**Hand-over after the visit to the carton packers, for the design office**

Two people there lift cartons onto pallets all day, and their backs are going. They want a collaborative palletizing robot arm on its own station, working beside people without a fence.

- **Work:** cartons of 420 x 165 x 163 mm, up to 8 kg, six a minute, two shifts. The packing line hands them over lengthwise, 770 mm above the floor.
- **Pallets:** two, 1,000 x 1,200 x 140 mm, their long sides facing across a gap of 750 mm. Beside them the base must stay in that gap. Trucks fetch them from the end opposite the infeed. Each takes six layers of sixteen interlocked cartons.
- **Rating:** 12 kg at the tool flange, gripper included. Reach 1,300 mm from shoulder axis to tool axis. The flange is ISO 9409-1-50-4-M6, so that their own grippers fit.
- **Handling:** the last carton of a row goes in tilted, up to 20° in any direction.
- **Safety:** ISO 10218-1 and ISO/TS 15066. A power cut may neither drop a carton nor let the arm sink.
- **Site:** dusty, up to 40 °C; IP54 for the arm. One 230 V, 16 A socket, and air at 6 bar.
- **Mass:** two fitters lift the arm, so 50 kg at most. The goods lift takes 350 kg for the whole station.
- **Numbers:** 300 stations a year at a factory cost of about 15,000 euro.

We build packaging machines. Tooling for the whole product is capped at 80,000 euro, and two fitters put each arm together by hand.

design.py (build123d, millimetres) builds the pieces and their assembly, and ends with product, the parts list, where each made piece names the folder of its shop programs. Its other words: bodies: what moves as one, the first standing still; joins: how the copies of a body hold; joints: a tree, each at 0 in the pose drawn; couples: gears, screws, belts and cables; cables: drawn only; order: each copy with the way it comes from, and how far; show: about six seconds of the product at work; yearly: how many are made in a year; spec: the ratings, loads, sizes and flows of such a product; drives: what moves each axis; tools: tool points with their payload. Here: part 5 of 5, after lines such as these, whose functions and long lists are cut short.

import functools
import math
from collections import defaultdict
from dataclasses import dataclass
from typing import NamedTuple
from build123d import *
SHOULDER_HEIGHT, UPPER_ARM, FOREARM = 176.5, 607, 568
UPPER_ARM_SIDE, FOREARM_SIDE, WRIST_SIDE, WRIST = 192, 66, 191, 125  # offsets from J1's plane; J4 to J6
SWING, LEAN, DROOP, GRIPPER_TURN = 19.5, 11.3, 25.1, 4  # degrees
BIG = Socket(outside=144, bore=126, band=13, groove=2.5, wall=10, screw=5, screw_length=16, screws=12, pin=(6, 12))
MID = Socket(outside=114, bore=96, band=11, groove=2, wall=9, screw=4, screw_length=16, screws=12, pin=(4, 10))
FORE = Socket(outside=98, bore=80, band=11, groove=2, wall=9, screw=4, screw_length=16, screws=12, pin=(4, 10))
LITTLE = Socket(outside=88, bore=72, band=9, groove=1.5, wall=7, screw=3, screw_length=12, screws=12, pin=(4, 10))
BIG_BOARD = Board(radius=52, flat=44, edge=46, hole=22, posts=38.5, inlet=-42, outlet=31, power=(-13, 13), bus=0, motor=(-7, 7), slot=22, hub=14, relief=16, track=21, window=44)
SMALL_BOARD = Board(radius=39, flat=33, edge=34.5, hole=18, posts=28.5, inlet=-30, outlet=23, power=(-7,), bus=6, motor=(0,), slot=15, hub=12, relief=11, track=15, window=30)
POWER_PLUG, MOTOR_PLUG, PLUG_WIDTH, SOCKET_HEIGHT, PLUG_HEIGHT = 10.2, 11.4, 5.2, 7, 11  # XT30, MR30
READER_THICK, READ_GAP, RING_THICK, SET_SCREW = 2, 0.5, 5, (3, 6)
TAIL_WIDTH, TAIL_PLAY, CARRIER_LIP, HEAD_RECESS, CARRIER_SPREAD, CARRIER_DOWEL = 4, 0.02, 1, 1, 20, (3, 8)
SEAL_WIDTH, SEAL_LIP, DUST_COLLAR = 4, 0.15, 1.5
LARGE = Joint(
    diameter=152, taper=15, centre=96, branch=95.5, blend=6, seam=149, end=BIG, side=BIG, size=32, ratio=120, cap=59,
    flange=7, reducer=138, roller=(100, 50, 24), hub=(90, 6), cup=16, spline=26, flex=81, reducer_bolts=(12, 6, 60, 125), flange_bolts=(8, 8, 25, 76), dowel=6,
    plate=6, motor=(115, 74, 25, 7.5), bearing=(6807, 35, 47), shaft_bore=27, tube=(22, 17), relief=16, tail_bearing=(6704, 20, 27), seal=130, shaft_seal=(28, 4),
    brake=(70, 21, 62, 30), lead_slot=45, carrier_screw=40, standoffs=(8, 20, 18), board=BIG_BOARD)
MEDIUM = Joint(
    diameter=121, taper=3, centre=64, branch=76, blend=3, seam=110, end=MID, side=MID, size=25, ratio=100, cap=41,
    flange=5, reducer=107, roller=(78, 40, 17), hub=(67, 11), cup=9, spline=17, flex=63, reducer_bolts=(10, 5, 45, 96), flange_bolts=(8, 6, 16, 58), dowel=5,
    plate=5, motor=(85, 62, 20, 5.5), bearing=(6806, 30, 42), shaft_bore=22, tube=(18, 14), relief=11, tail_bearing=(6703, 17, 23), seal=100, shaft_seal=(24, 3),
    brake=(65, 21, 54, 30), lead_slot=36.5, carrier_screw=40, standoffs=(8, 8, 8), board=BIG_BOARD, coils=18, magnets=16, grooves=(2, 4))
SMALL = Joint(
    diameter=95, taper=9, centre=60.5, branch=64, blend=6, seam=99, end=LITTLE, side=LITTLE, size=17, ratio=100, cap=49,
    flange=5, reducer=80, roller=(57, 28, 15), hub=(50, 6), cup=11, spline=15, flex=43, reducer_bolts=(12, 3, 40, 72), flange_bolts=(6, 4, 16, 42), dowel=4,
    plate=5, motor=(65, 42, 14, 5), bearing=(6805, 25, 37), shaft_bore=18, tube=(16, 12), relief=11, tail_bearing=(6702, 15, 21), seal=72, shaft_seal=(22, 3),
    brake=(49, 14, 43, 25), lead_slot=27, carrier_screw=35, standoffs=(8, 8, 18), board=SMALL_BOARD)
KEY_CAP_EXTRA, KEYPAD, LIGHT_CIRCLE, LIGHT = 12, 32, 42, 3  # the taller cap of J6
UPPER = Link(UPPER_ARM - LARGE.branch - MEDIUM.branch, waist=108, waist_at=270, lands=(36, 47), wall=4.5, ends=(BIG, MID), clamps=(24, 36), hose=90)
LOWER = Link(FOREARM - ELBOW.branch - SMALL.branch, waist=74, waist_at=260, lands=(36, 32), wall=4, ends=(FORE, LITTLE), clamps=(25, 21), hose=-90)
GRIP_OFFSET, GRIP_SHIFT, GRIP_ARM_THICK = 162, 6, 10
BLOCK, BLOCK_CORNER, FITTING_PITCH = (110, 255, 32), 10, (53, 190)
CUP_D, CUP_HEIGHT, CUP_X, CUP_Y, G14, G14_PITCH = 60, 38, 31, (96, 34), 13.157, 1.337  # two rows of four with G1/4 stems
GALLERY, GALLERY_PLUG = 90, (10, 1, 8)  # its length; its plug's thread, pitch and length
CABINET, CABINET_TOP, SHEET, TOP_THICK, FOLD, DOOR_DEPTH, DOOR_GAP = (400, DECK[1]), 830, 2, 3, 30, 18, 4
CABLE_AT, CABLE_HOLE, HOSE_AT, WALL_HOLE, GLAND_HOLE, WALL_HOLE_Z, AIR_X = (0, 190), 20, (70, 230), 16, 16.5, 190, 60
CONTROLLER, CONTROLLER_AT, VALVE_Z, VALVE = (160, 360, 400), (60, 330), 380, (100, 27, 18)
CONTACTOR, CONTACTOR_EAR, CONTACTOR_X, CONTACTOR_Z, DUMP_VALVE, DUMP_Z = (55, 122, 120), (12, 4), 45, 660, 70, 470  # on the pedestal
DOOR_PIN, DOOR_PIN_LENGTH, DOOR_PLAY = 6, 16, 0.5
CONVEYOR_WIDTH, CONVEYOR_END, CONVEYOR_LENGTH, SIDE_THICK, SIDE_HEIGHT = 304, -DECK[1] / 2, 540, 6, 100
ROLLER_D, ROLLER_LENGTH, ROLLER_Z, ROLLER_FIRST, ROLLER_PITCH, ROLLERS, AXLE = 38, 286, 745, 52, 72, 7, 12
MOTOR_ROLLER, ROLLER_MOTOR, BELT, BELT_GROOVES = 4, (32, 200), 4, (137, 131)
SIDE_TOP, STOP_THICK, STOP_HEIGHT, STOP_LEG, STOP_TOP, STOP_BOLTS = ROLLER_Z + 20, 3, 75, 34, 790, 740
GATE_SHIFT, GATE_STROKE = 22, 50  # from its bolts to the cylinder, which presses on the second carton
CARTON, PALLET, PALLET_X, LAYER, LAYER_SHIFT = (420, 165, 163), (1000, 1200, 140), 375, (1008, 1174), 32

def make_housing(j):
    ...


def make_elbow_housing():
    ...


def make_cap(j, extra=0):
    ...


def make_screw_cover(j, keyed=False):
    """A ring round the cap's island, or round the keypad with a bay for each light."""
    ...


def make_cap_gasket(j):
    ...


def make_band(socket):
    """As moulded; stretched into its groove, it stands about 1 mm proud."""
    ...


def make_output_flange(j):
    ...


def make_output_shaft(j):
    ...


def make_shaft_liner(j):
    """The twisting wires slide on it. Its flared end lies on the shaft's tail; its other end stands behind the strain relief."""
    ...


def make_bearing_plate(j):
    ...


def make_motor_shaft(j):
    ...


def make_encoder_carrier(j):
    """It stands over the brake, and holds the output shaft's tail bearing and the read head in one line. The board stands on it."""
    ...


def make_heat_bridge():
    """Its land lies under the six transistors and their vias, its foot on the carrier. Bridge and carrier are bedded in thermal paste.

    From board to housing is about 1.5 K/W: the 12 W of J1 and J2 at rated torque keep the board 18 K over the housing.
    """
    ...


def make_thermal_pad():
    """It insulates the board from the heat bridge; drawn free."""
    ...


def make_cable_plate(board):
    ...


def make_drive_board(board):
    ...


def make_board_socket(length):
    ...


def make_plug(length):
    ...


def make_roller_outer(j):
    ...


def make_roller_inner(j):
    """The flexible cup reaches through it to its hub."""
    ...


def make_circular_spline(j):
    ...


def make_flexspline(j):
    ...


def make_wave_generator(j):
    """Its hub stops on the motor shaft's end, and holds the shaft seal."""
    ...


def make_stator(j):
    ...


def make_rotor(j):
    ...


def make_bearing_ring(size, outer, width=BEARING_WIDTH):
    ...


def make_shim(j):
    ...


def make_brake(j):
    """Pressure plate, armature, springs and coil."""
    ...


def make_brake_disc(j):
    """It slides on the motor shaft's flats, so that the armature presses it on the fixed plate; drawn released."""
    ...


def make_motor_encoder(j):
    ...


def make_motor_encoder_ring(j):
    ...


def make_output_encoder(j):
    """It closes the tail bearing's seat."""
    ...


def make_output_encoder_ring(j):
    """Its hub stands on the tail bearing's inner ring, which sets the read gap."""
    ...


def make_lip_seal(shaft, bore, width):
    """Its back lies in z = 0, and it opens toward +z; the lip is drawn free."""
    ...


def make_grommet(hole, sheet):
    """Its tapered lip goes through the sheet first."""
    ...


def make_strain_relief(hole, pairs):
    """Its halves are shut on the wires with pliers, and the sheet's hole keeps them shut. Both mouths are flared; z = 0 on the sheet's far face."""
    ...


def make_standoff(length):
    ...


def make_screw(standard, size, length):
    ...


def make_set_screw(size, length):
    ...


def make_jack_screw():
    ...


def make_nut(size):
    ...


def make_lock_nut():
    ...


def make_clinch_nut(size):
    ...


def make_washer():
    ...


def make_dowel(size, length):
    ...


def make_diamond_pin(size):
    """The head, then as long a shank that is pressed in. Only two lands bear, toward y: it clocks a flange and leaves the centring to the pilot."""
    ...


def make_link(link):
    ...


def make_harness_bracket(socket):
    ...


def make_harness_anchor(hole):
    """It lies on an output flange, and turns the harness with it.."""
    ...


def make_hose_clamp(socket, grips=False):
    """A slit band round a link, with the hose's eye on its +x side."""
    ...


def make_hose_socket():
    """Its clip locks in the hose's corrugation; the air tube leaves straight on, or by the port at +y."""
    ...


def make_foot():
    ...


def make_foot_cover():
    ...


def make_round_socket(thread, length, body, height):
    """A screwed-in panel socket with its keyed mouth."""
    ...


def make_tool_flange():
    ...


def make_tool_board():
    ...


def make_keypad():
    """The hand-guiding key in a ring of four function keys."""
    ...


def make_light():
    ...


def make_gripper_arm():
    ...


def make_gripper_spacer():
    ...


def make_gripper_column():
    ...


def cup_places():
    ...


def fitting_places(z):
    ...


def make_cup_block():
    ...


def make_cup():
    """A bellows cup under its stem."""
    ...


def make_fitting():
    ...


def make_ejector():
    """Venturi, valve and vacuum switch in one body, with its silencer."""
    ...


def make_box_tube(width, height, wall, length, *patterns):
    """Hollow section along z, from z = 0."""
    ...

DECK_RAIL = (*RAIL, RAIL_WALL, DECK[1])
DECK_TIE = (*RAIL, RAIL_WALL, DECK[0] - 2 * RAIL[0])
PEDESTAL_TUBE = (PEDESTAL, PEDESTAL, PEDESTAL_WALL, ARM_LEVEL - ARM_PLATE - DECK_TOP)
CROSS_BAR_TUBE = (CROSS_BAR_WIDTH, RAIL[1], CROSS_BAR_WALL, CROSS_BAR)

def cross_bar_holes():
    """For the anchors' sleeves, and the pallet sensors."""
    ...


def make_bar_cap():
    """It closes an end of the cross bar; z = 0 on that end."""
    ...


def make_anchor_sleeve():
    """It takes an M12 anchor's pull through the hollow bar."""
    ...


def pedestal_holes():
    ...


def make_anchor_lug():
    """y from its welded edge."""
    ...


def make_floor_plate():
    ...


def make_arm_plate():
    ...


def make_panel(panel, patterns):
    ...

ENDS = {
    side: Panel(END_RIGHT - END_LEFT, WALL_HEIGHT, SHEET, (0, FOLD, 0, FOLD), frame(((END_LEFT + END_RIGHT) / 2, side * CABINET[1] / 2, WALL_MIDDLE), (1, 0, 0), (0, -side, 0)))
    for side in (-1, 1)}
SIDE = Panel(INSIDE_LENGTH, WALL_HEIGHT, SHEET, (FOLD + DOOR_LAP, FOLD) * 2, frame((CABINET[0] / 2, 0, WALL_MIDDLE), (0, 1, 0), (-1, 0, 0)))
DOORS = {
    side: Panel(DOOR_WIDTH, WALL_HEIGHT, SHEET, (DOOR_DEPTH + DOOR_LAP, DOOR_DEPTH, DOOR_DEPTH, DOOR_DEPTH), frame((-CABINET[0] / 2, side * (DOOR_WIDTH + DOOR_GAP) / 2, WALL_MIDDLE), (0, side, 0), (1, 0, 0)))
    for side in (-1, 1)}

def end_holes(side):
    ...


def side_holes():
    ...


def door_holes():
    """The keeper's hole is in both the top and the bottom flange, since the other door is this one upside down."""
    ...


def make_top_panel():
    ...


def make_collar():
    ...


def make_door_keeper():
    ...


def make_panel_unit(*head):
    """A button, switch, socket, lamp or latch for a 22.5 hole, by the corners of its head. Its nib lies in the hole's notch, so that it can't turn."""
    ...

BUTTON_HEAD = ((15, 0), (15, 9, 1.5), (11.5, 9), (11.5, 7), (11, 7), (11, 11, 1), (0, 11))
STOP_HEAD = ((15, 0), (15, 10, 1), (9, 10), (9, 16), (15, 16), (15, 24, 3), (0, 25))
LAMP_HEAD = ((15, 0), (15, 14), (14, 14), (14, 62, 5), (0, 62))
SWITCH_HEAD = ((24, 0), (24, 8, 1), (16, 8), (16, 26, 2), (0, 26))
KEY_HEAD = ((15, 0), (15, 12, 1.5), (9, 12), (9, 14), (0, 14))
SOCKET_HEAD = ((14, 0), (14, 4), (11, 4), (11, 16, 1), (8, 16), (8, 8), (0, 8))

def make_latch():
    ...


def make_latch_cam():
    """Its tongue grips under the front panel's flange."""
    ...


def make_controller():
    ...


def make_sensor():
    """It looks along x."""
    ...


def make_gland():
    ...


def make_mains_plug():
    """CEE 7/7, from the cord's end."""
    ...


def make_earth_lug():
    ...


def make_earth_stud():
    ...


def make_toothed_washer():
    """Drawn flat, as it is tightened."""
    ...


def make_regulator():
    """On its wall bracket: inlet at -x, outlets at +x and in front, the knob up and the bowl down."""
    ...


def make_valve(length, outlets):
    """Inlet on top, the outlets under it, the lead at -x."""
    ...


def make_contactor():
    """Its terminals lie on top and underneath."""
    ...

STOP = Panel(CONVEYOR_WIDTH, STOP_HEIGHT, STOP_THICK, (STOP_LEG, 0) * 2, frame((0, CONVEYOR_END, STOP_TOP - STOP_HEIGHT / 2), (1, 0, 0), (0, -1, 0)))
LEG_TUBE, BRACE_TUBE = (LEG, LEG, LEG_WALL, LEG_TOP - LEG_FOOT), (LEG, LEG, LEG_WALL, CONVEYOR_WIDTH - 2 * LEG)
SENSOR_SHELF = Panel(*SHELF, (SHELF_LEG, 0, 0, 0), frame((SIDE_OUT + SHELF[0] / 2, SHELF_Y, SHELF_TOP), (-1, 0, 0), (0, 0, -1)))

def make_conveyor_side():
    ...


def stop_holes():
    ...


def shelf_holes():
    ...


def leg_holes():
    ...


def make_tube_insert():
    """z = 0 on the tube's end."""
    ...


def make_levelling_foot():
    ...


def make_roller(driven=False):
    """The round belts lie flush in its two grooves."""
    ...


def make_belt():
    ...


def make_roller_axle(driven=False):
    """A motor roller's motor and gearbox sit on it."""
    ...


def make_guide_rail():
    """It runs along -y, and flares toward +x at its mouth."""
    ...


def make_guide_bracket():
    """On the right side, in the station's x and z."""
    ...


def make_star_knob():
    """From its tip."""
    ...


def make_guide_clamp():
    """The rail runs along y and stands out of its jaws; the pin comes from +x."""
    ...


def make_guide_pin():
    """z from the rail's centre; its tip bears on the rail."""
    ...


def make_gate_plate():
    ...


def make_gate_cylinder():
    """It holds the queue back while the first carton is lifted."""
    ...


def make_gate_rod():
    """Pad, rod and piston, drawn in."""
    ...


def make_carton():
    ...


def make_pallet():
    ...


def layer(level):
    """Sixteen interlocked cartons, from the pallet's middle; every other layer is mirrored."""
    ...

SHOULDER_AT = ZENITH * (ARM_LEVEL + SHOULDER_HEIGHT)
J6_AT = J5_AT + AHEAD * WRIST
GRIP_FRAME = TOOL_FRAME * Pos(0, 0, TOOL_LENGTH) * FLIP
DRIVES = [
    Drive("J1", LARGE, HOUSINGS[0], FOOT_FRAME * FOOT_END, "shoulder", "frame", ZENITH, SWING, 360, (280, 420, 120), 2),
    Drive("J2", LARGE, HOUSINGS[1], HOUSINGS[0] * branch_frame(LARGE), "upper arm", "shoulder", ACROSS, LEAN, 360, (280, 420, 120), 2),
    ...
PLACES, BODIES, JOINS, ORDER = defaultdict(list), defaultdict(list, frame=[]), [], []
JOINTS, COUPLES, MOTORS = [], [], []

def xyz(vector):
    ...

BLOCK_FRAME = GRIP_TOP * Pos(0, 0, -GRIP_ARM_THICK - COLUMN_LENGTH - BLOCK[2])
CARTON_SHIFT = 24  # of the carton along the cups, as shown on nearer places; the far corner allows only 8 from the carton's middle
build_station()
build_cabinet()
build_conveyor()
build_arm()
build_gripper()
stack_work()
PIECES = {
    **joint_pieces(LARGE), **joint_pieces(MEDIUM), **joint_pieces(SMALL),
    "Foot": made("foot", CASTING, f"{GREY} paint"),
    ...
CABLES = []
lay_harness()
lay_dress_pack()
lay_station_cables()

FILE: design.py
def carry(x, y, z, turn, tilt=0):
    """Joint values that bring the middle of the carton's top to x, y, z, with the gripper turned and tilted so far."""
    cups = Vector(-GRIP_OFFSET, GRIP_SHIFT + CARTON_SHIFT, 0).rotate(Axis.Z, turn)
    x, y = x - cups.X, y - cups.Y
    high = z + CUP_HEIGHT + J6_AT.Z - BLOCK_FRAME.position.Z - SHOULDER_AT.Z
    out = math.sqrt(x * x + y * y - WRIST_SIDE**2)
    swing = math.degrees(math.atan2(-y, -x) - math.atan2(WRIST_SIDE, out)) - SWING
    span = math.hypot(out - WRIST, high)
    bend = 180 - math.degrees(math.acos((UPPER_ARM**2 + FOREARM**2 - span**2) / (2 * UPPER_ARM * FOREARM)))
    lean = math.degrees(math.atan2(out - WRIST, high) - math.acos((UPPER_ARM**2 + span**2 - FOREARM**2) / (2 * UPPER_ARM * span)))
    j2, j3 = lean - LEAN, bend - DRIVES[2].angle
    values = (swing, j2, j3, -j2 - j3, tilt, turn - GRIPPER_TURN - swing)
    return {drive.name: round(value, 1) for drive, value in zip(DRIVES, values)}


PICK = (0, CONVEYOR_END - STOP_THICK - CARTON[0] / 2 - 2, ROLLER_Z + ROLLER_D / 2 + CARTON[2] + 2)
FIRST, SECOND = ((Pos(-PALLET_X - PALLET[0] / 2, 0, CARTON[2] + 1) * layer(2)[k]).position for k in (5, 6))  # the next places on the left pallet
FEED = f"roller {MOTOR_ROLLER}"
SHOW = [
    {"move": {**carry(FIRST.X, FIRST.Y, 900, 0), FEED: 540}, "seconds": 0.6},
    {"move": carry(*FIRST, 0), "seconds": 0.5},
    {"move": carry(FIRST.X, FIRST.Y, 1100, 0), "seconds": 0.6},
    {"move": {**carry(*PICK[:2], 1150, 0), "gate": GATE_STROKE}, "seconds": 0.9},
    {"move": carry(*PICK, 0), "seconds": 0.4},
    {"move": carry(*PICK[:2], 1250, 0), "seconds": 0.4},
    {"move": {**carry(-500, -700, 1250, 0, 25), "gate": 0}, "seconds": 0.6},
    {"move": {**carry(SECOND.X, SECOND.Y, 900, 0), FEED: 1260}, "seconds": 0.8},
    {"move": carry(*SECOND, 0), "seconds": 0.5},
    {"move": carry(SECOND.X, SECOND.Y, 900, 0), "seconds": 0.5},
    {"move": {drive.name: 0 for drive in DRIVES}, "seconds": 0.7}]


CUP, CUP_FITTING = BLOCK_FRAME * cup_places()[-1], BLOCK_FRAME * fitting_places(BLOCK[2])[-1]
VACUUM = {"of": "air", "bar": 0.8, "in": xyz((CUP * Pos(0, 0, -20)).position), "out": xyz((CUP_FITTING * Pos(0, 0, 18)).position), "bore": 5}


def copies(piece, shape):
    return [shape.moved(place) for place in PLACES[piece]]


if __name__ == "__main__":
    assembly = Compound(children=[
        *copies("Deck rail", make_box_tube(*DECK_RAIL)),  # Deck rail
        *copies("Deck tie", make_box_tube(*DECK_TIE)),  # Deck tie
        *copies("Cross bar", make_box_tube(*CROSS_BAR_TUBE, *cross_bar_holes())),  # Cross bar
        *copies("Bar cap", make_bar_cap()),  # Bar cap
        *copies("Anchor sleeve", make_anchor_sleeve()),  # Anchor sleeve
        *copies("Anchor lug", make_anchor_lug()),  # Anchor lug
        *copies("Jack screw", make_jack_screw()),  # Jack screw
        *copies("Floor plate", make_floor_plate()),  # Floor plate
        *copies("Pedestal", make_box_tube(*PEDESTAL_TUBE, pedestal_holes())),  # Pedestal
        *copies("Arm plate", make_arm_plate()),  # Arm plate
        *copies("Cabinet front", make_panel(ENDS[-1], end_holes(-1))),  # Cabinet front
        *copies("Cabinet rear", make_panel(ENDS[1], end_holes(1))),  # Cabinet rear
        *copies("Cabinet side", make_panel(SIDE, side_holes())),  # Cabinet side

        *copies("Cabinet door", make_panel(DOORS[1], door_holes())),  # Cabinet door
        *copies("Top panel", make_top_panel()),  # Top panel
        *copies("Collar", make_collar()),  # Collar
        *copies("Door keeper", make_door_keeper()),  # Door keeper
        *copies("Latch", make_latch()),  # Latch
        *copies("Latch cam", make_latch_cam()),  # Latch cam
        *copies("Start button", make_panel_unit(*BUTTON_HEAD)),  # Start button
        *copies("Stop button", make_panel_unit(*STOP_HEAD)),  # Stop button
        *copies("Signal lamp", make_panel_unit(*LAMP_HEAD)),  # Signal lamp
        *copies("Main switch", make_panel_unit(*SWITCH_HEAD)),  # Main switch
        *copies("Key switch", make_panel_unit(*KEY_HEAD)),  # Key switch
        *copies("Panel socket", make_panel_unit(*SOCKET_HEAD)),  # Panel socket
        *copies("Controller", make_controller()),  # Controller
        *copies("Mains gland", make_gland()),  # Mains gland
        *copies("Mains plug", make_mains_plug()),  # Mains plug
        *copies("Earth lug", make_earth_lug()),  # Earth lug
        *copies("Earth stud", make_earth_stud()),  # Earth stud
        *copies("Toothed washer M6", make_toothed_washer()),  # Toothed washer M6
        *copies("Filter regulator", make_regulator()),  # Filter regulator
        *copies("Gate valve", make_valve(VALVE[0], (-9, 9))),  # Gate valve
        *copies("Dump valve", make_valve(DUMP_VALVE, (0,))),  # Dump valve
        *copies("Contactor", make_contactor()),  # Contactor
        *copies("Sensor", make_sensor()),  # Sensor
        *copies("Wall grommet", make_grommet(WALL_HOLE, SHEET)),  # Wall grommet
        *copies("Cable grommet", make_grommet(CABLE_HOLE, TOP_THICK)),  # Cable grommet
        *copies("Hose socket", make_hose_socket()),  # Hose socket
        *copies("Conveyor stop", make_panel(STOP, stop_holes())),  # Conveyor stop
        *copies("Conveyor side", make_conveyor_side()),  # Conveyor side
        *copies("Sensor shelf", make_panel(SENSOR_SHELF, shelf_holes())),  # Sensor shelf
        *copies("Conveyor leg", make_box_tube(*LEG_TUBE, leg_holes())),  # Conveyor leg
        *copies("Conveyor brace", make_box_tube(*BRACE_TUBE)),  # Conveyor brace
        *copies("Tube insert", make_tube_insert()),  # Tube insert
        *copies("Levelling foot", make_levelling_foot()),  # Levelling foot
        *copies("Roller", make_roller()),  # Roller
        *copies("Roller axle", make_roller_axle()),  # Roller axle
        *copies("Motor roller", make_roller(driven=True)),  # Motor roller
        *copies("Motor roller axle", make_roller_axle(driven=True)),  # Motor roller axle
        *copies("Round belt", make_belt()),  # Round belt
        *copies("Guide rail", make_guide_rail()),  # Guide rail
        *copies("Guide bracket", make_guide_bracket()),  # Guide bracket
        *copies("Guide clamp", make_guide_clamp()),  # Guide clamp
        *copies("Guide pin", make_guide_pin()),  # Guide pin
        *copies("Star knob", make_star_knob()),  # Star knob
        *copies("Gate plate", make_gate_plate()),  # Gate plate
        *copies("Gate cylinder", make_gate_cylinder()),  # Gate cylinder
        *copies("Gate rod", make_gate_rod()),  # Gate rod
        *copies("Foot", make_foot()),  # Foot
        *copies("Foot cover", make_foot_cover()),  # Foot cover
        *copies("Arm socket", make_round_socket(20, 10, 25, 28)),  # Arm socket
        *copies("Upper arm", make_link(UPPER)),  # Upper arm
        *copies("Elbow housing", make_elbow_housing()),  # Elbow housing
        *copies("Forearm", make_link(LOWER)),  # Forearm
        *copies("Housing 32", make_housing(LARGE)),  # Housing 32
        *copies("Cap 32", make_cap(LARGE)),  # Cap 32
        *copies("Screw cover 32", make_screw_cover(LARGE)),  # Screw cover 32
        *copies("Cap gasket 32", make_cap_gasket(LARGE)),  # Cap gasket 32
        *copies("Output flange 32", make_output_flange(LARGE)),  # Output flange 32
        *copies("Flange seal 32", make_lip_seal(LARGE.seal, LARGE.reducer, SEAL_WIDTH)),  # Flange seal 32
        *copies("Output shaft 32", make_output_shaft(LARGE)),  # Output shaft 32
        *copies("Shaft liner 32", make_shaft_liner(LARGE)),  # Shaft liner 32
        *copies("Crossed roller outer 32", make_roller_outer(LARGE)),  # Crossed roller outer 32
        *copies("Crossed roller inner 32", make_roller_inner(LARGE)),  # Crossed roller inner 32
        *copies("Circular spline 32", make_circular_spline(LARGE)),  # Circular spline 32
        *copies("Flexspline 32", make_flexspline(LARGE)),  # Flexspline 32
        *copies("Wave generator 32", make_wave_generator(LARGE)),  # Wave generator 32
        *copies("Shaft seal 32", make_lip_seal(LARGE.tube[0], *LARGE.shaft_seal)),  # Shaft seal 32
        *copies("Bearing plate 32", make_bearing_plate(LARGE)),  # Bearing plate 32
        *copies("Motor shaft 32", make_motor_shaft(LARGE)),  # Motor shaft 32
        *copies("Stator 32", make_stator(LARGE)),  # Stator 32
        *copies("Rotor 32", make_rotor(LARGE)),  # Rotor 32
        *copies("Brake 32", make_brake(LARGE)),  # Brake 32
        *copies("Brake disc 32", make_brake_disc(LARGE)),  # Brake disc 32
        *copies("Motor encoder 32", make_motor_encoder(LARGE)),  # Motor encoder 32
        *copies("Motor encoder ring 32", make_motor_encoder_ring(LARGE)),  # Motor encoder ring 32
        *copies("Encoder carrier 32", make_encoder_carrier(LARGE)),  # Encoder carrier 32
        *copies("Output encoder 32", make_output_encoder(LARGE)),  # Output encoder 32
        *copies("Output encoder ring 32", make_output_encoder_ring(LARGE)),  # Output encoder ring 32
        *copies("Bearing 6807 inner", make_bearing_ring(LARGE.bearing, outer=False)),  # Bearing 6807 inner
        *copies("Bearing 6807 outer", make_bearing_ring(LARGE.bearing, outer=True)),  # Bearing 6807 outer
        *copies("Bearing 6704 inner", make_bearing_ring(LARGE.tail_bearing, outer=False, width=TAIL_WIDTH)),  # Bearing 6704 inner
        *copies("Bearing 6704 outer", make_bearing_ring(LARGE.tail_bearing, outer=True, width=TAIL_WIDTH)),  # Bearing 6704 outer
        *copies("Shim 47", make_shim(LARGE)),  # Shim 47
        *copies("Housing 25", make_housing(MEDIUM)),  # Housing 25
        *copies("Cap 25", make_cap(MEDIUM)),  # Cap 25
        *copies("Screw cover 25", make_screw_cover(MEDIUM)),  # Screw cover 25
        *copies("Cap gasket 25", make_cap_gasket(MEDIUM)),  # Cap gasket 25
        *copies("Output flange 25", make_output_flange(MEDIUM)),  # Output flange 25
        *copies("Flange seal 25", make_lip_seal(MEDIUM.seal, MEDIUM.reducer, SEAL_WIDTH)),  # Flange seal 25
        *copies("Output shaft 25", make_output_shaft(MEDIUM)),  # Output shaft 25
        *copies("Shaft liner 25", make_shaft_liner(MEDIUM)),  # Shaft liner 25
        *copies("Crossed roller outer 25", make_roller_outer(MEDIUM)),  # Crossed roller outer 25
        *copies("Crossed roller inner 25", make_roller_inner(MEDIUM)),  # Crossed roller inner 25
        *copies("Circular spline 25", make_circular_spline(MEDIUM)),  # Circular spline 25
        *copies("Flexspline 25", make_flexspline(MEDIUM)),  # Flexspline 25
        *copies("Wave generator 25", make_wave_generator(MEDIUM)),  # Wave generator 25
        *copies("Shaft seal 25", make_lip_seal(MEDIUM.tube[0], *MEDIUM.shaft_seal)),  # Shaft seal 25
        *copies("Bearing plate 25", make_bearing_plate(MEDIUM)),  # Bearing plate 25
        *copies("Motor shaft 25", make_motor_shaft(MEDIUM)),  # Motor shaft 25
        *copies("Stator 25", make_stator(MEDIUM)),  # Stator 25
        *copies("Rotor 25", make_rotor(MEDIUM)),  # Rotor 25
        *copies("Brake 25", make_brake(MEDIUM)),  # Brake 25
        *copies("Brake disc 25", make_brake_disc(MEDIUM)),  # Brake disc 25
        *copies("Motor encoder 25", make_motor_encoder(MEDIUM)),  # Motor encoder 25
        *copies("Motor encoder ring 25", make_motor_encoder_ring(MEDIUM)),  # Motor encoder ring 25
        *copies("Encoder carrier 25", make_encoder_carrier(MEDIUM)),  # Encoder carrier 25
        *copies("Output encoder 25", make_output_encoder(MEDIUM)),  # Output encoder 25
        *copies("Output encoder ring 25", make_output_encoder_ring(MEDIUM)),  # Output encoder ring 25
        *copies("Bearing 6806 inner", make_bearing_ring(MEDIUM.bearing, outer=False)),  # Bearing 6806 inner
        *copies("Bearing 6806 outer", make_bearing_ring(MEDIUM.bearing, outer=True)),  # Bearing 6806 outer
        *copies("Bearing 6703 inner", make_bearing_ring(MEDIUM.tail_bearing, outer=False, width=TAIL_WIDTH)),  # Bearing 6703 inner
        *copies("Bearing 6703 outer", make_bearing_ring(MEDIUM.tail_bearing, outer=True, width=TAIL_WIDTH)),  # Bearing 6703 outer
        *copies("Shim 42", make_shim(MEDIUM)),  # Shim 42
        *copies("Housing 17", make_housing(SMALL)),  # Housing 17
        *copies("Cap 17", make_cap(SMALL)),  # Cap 17
        *copies("Screw cover 17", make_screw_cover(SMALL)),  # Screw cover 17
        *copies("Cap gasket 17", make_cap_gasket(SMALL)),  # Cap gasket 17
        *copies("Output flange 17", make_output_flange(SMALL)),  # Output flange 17
        *copies("Flange seal 17", make_lip_seal(SMALL.seal, SMALL.reducer, SEAL_WIDTH)),  # Flange seal 17
        *copies("Output shaft 17", make_output_shaft(SMALL)),  # Output shaft 17
        *copies("Shaft liner 17", make_shaft_liner(SMALL)),  # Shaft liner 17
        *copies("Crossed roller outer 17", make_roller_outer(SMALL)),  # Crossed roller outer 17
        *copies("Crossed roller inner 17", make_roller_inner(SMALL)),  # Crossed roller inner 17
        *copies("Circular spline 17", make_circular_spline(SMALL)),  # Circular spline 17
        *copies("Flexspline 17", make_flexspline(SMALL)),  # Flexspline 17
        *copies("Wave generator 17", make_wave_generator(SMALL)),  # Wave generator 17
        *copies("Shaft seal 17", make_lip_seal(SMALL.tube[0], *SMALL.shaft_seal)),  # Shaft seal 17
        *copies("Bearing plate 17", make_bearing_plate(SMALL)),  # Bearing plate 17
        *copies("Motor shaft 17", make_motor_shaft(SMALL)),  # Motor shaft 17
        *copies("Stator 17", make_stator(SMALL)),  # Stator 17
        *copies("Rotor 17", make_rotor(SMALL)),  # Rotor 17
        *copies("Brake 17", make_brake(SMALL)),  # Brake 17
        *copies("Brake disc 17", make_brake_disc(SMALL)),  # Brake disc 17
        *copies("Motor encoder 17", make_motor_encoder(SMALL)),  # Motor encoder 17
        *copies("Motor encoder ring 17", make_motor_encoder_ring(SMALL)),  # Motor encoder ring 17
        *copies("Encoder carrier 17", make_encoder_carrier(SMALL)),  # Encoder carrier 17
        *copies("Output encoder 17", make_output_encoder(SMALL)),  # Output encoder 17
        *copies("Output encoder ring 17", make_output_encoder_ring(SMALL)),  # Output encoder ring 17
        *copies("Bearing 6805 inner", make_bearing_ring(SMALL.bearing, outer=False)),  # Bearing 6805 inner
        *copies("Bearing 6805 outer", make_bearing_ring(SMALL.bearing, outer=True)),  # Bearing 6805 outer
        *copies("Bearing 6702 inner", make_bearing_ring(SMALL.tail_bearing, outer=False, width=TAIL_WIDTH)),  # Bearing 6702 inner
        *copies("Bearing 6702 outer", make_bearing_ring(SMALL.tail_bearing, outer=True, width=TAIL_WIDTH)),  # Bearing 6702 outer
        *copies("Shim 37", make_shim(SMALL)),  # Shim 37
        *copies("Drive board large", make_drive_board(BIG_BOARD)),  # Drive board large
        *copies("Cable plate large", make_cable_plate(BIG_BOARD)),  # Cable plate large
        *copies("Heat bridge", make_heat_bridge()),  # Heat bridge
        *copies("Thermal pad", make_thermal_pad()),  # Thermal pad
        *copies("Drive board small", make_drive_board(SMALL_BOARD)),  # Drive board small
        *copies("Cable plate small", make_cable_plate(SMALL_BOARD)),  # Cable plate small
        *copies("Harness anchor 16", make_harness_anchor(16)),  # Harness anchor 16
        *copies("Harness anchor 11", make_harness_anchor(11)),  # Harness anchor 11
        *copies("Strain relief 16x7.5", make_strain_relief(16, pairs=2)),  # Strain relief 16x7.5
        *copies("Strain relief 16x5.5", make_strain_relief(16, pairs=1)),  # Strain relief 16x5.5
        *copies("Strain relief 11x5.5", make_strain_relief(11, pairs=1)),  # Strain relief 11x5.5
        *copies("Strain relief 11x3", make_strain_relief(11, pairs=0)),  # Strain relief 11x3
        *copies("Band 144", make_band(BIG)),  # Band 144
        *copies("Harness bracket 126", make_harness_bracket(BIG)),  # Harness bracket 126
        *copies("Hose clamp 144", make_hose_clamp(BIG)),  # Hose clamp 144
        *copies("Band 114", make_band(MID)),  # Band 114
        *copies("Harness bracket 96", make_harness_bracket(MID)),  # Harness bracket 96
        *copies("Hose clamp 114", make_hose_clamp(MID)),  # Hose clamp 114
        *copies("Band 98", make_band(FORE)),  # Band 98
        *copies("Harness bracket 80", make_harness_bracket(FORE)),  # Harness bracket 80
        *copies("Hose clamp 98", make_hose_clamp(FORE)),  # Hose clamp 98
        *copies("Band 88", make_band(LITTLE)),  # Band 88
        *copies("Harness bracket 72", make_harness_bracket(LITTLE)),  # Harness bracket 72
        *copies("Hose clamp 88", make_hose_clamp(LITTLE, grips=True)),  # Hose clamp 88
        *copies("Band 88 grey", make_band(LITTLE)),  # Band 88 grey
        *copies("Key cap", make_cap(SMALL, KEY_CAP_EXTRA)),  # Key cap
        *copies("Key cover", make_screw_cover(SMALL, keyed=True)),  # Key cover
        *copies("Keypad", make_keypad()),  # Keypad
        *copies("Light", make_light()),  # Light
        *copies("Tool flange", make_tool_flange()),  # Tool flange
        *copies("Tool board", make_tool_board()),  # Tool board
        *copies("Tool socket", make_round_socket(8, 8, 11, 7)),  # Tool socket
        *copies("Gripper arm", make_gripper_arm()),  # Gripper arm
        *copies("Gripper spacer", make_gripper_spacer()),  # Gripper spacer
        *copies("Gripper column", make_gripper_column()),  # Gripper column
        *copies("Cup block", make_cup_block()),  # Cup block
        *copies("Suction cup", make_cup()),  # Suction cup
        *copies("Fitting", make_fitting()),  # Fitting
        *copies("Gallery plug", make_set_screw(GALLERY_PLUG[0], GALLERY_PLUG[2])),  # Gallery plug
        *copies("Ejector", make_ejector()),  # Ejector
        *copies("Standoff M3x6", make_standoff(6)),  # Standoff M3x6
        *copies("Standoff M3x8", make_standoff(8)),  # Standoff M3x8
        *copies("Standoff M3x18", make_standoff(18)),  # Standoff M3x18
        *copies("Standoff M3x20", make_standoff(20)),  # Standoff M3x20
        *copies("Standoff M3x30", make_standoff(30)),  # Standoff M3x30
        *copies("Standoff M3x45", make_standoff(45)),  # Standoff M3x45
        *copies("Dowel 3x8", make_dowel(*CARRIER_DOWEL)),  # Dowel 3x8
        *copies("Dowel 4x10", make_dowel(4, 10)),  # Dowel 4x10
        *copies("Dowel 6x12", make_dowel(6, 12)),  # Dowel 6x12
        *copies("Dowel 6x16", make_dowel(DOOR_PIN, DOOR_PIN_LENGTH)),  # Dowel 6x16
        *copies("Dowel 8x20", make_dowel(8, 20)),  # Dowel 8x20
        *copies("Diamond pin 4", make_diamond_pin(4)),  # Diamond pin 4
        *copies("Diamond pin 5", make_diamond_pin(5)),  # Diamond pin 5
        *copies("Diamond pin 6", make_diamond_pin(6)),  # Diamond pin 6
        *copies("Washer M8", make_washer()),  # Washer M8
        *copies("Clinch nut M4", make_clinch_nut(4)),  # Clinch nut M4
        *copies("Clinch nut M5", make_clinch_nut(5)),  # Clinch nut M5
        *copies("Clinch nut M6", make_clinch_nut(6)),  # Clinch nut M6
        *copies("Lock nut M4", make_lock_nut()),  # Lock nut M4
        *copies("Nut M6", make_nut(6)),  # Nut M6
        *copies("Nut M10", make_nut(10)),  # Nut M10
        *copies("Nut M16", make_nut(16)),  # Nut M16
        *copies("Nut M22", make_nut(22)),  # Nut M22
        *copies("Set screw M3x6", make_set_screw(*SET_SCREW)),  # Set screw M3x6
        *copies("Sunk screw M3x12", make_screw("ISO10642", 3, 12)),  # Sunk screw M3x12
        *copies("Sunk screw M4x10", make_screw("ISO10642", 4, 10)),  # Sunk screw M4x10
        *copies("Sunk screw M4x16", make_screw("ISO10642", 4, 16)),  # Sunk screw M4x16
        *copies("Sunk screw M5x16", make_screw("ISO10642", 5, 16)),  # Sunk screw M5x16
        *copies("Sunk screw M5x20", make_screw("ISO10642", 5, 20)),  # Sunk screw M5x20
        *copies("Screw M2.5x6", make_screw("ISO4762", 2.5, 6)),  # Screw M2.5x6
        *copies("Screw M3x16", make_screw("ISO4762", 3, 16)),  # Screw M3x16
        *copies("Screw M3x25", make_screw("ISO4762", 3, 25)),  # Screw M3x25
        *copies("Screw M3x30", make_screw("ISO4762", 3, 30)),  # Screw M3x30
        *copies("Screw M3x35", make_screw("ISO4762", 3, 35)),  # Screw M3x35
        *copies("Screw M3x40", make_screw("ISO4762", 3, 40)),  # Screw M3x40
        *copies("Screw M4x16", make_screw("ISO4762", 4, 16)),  # Screw M4x16
        *copies("Screw M4x25", make_screw("ISO4762", 4, 25)),  # Screw M4x25
        *copies("Screw M4x30", make_screw("ISO4762", 4, 30)),  # Screw M4x30
        *copies("Screw M5x16", make_screw("ISO4762", 5, 16)),  # Screw M5x16
        *copies("Screw M5x45", make_screw("ISO4762", 5, 45)),  # Screw M5x45
        *copies("Screw M6x10", make_screw("ISO4762", 6, 10)),  # Screw M6x10
        *copies("Screw M6x16", make_screw("ISO4762", 6, 16)),  # Screw M6x16
        *copies("Screw M6x60", make_screw("ISO4762", 6, 60)),  # Screw M6x60
        *copies("Screw M6x80", make_screw("ISO4762", 6, 80)),  # Screw M6x80
        *copies("Screw M8x25", make_screw("ISO4762", 8, 25)),  # Screw M8x25
        *copies("Button screw M3x5", make_screw("ISO7380", 3, 5)),  # Button screw M3x5
        *copies("Button screw M3x6", make_screw("ISO7380", 3, 6)),  # Button screw M3x6
        *copies("Button screw M3x10", make_screw("ISO7380", 3, 10)),  # Button screw M3x10
        *copies("Button screw M4x8", make_screw("ISO7380", 4, 8)),  # Button screw M4x8
        *copies("Button screw M4x12", make_screw("ISO7380", 4, 12)),  # Button screw M4x12
        *copies("Button screw M5x10", make_screw("ISO7380", 5, 10)),  # Button screw M5x10
        *copies("Button screw M5x16", make_screw("ISO7380", 5, 16)),  # Button screw M5x16
        *copies("Button screw M6x12", make_screw("ISO7380", 6, 12)),  # Button screw M6x12
        *copies("Button screw M6x16", make_screw("ISO7380", 6, 16)),  # Button screw M6x16
        *copies("Button screw M6x20", make_screw("ISO7380", 6, 20)),  # Button screw M6x20
        *copies("Power socket", make_board_socket(POWER_PLUG)),  # Power socket
        *copies("Power plug", make_plug(POWER_PLUG)),  # Power plug
        *copies("Motor socket", make_board_socket(MOTOR_PLUG)),  # Motor socket
        *copies("Motor plug", make_plug(MOTOR_PLUG)),  # Motor plug
        *copies("Pallet", make_pallet()),  # Pallet
        *copies("Carton", make_carton()),  # Carton
    ])

product = {
    "name": "Collaborative palletizing robot, six axes, 12 kg, 1300 mm, on its two-pallet station",
    "yearly": 300,
    "pieces": PIECES,
    "bodies": BODIES,
    "joins": JOINS,
    "joints": JOINTS,
    "couples": COUPLES,
    "drives": MOTORS,
    # The payload counts the gripper's 4 kg, which leaves 8 for the carton. At full stretch that is a brief duty for J2 and J3.
    "tools": [{"on": "Tool flange-1", "at": xyz(GRIP_FRAME.position), "payload_kg": 12}],
    "cables": CABLES,
    "order": ORDER,
    "show": SHOW,
    # Mass: the arm's 40 kg, and by estimate 4 for gripper and hose clamps, 205 for deck and cabinet, 12 for the controller, 20 for the conveyor.
    # The watts are the mean at work. IP54 is the arm's; the cabinet has no seals round its closed controller
    "spec": {"grams": 281000, "volts": 230, "watts": 350, "ip": 54, "flows": [VACUUM], "mates": [["Tool flange-1", "PCD 50"], ["Foot-1", "PCD 170"]]},
}
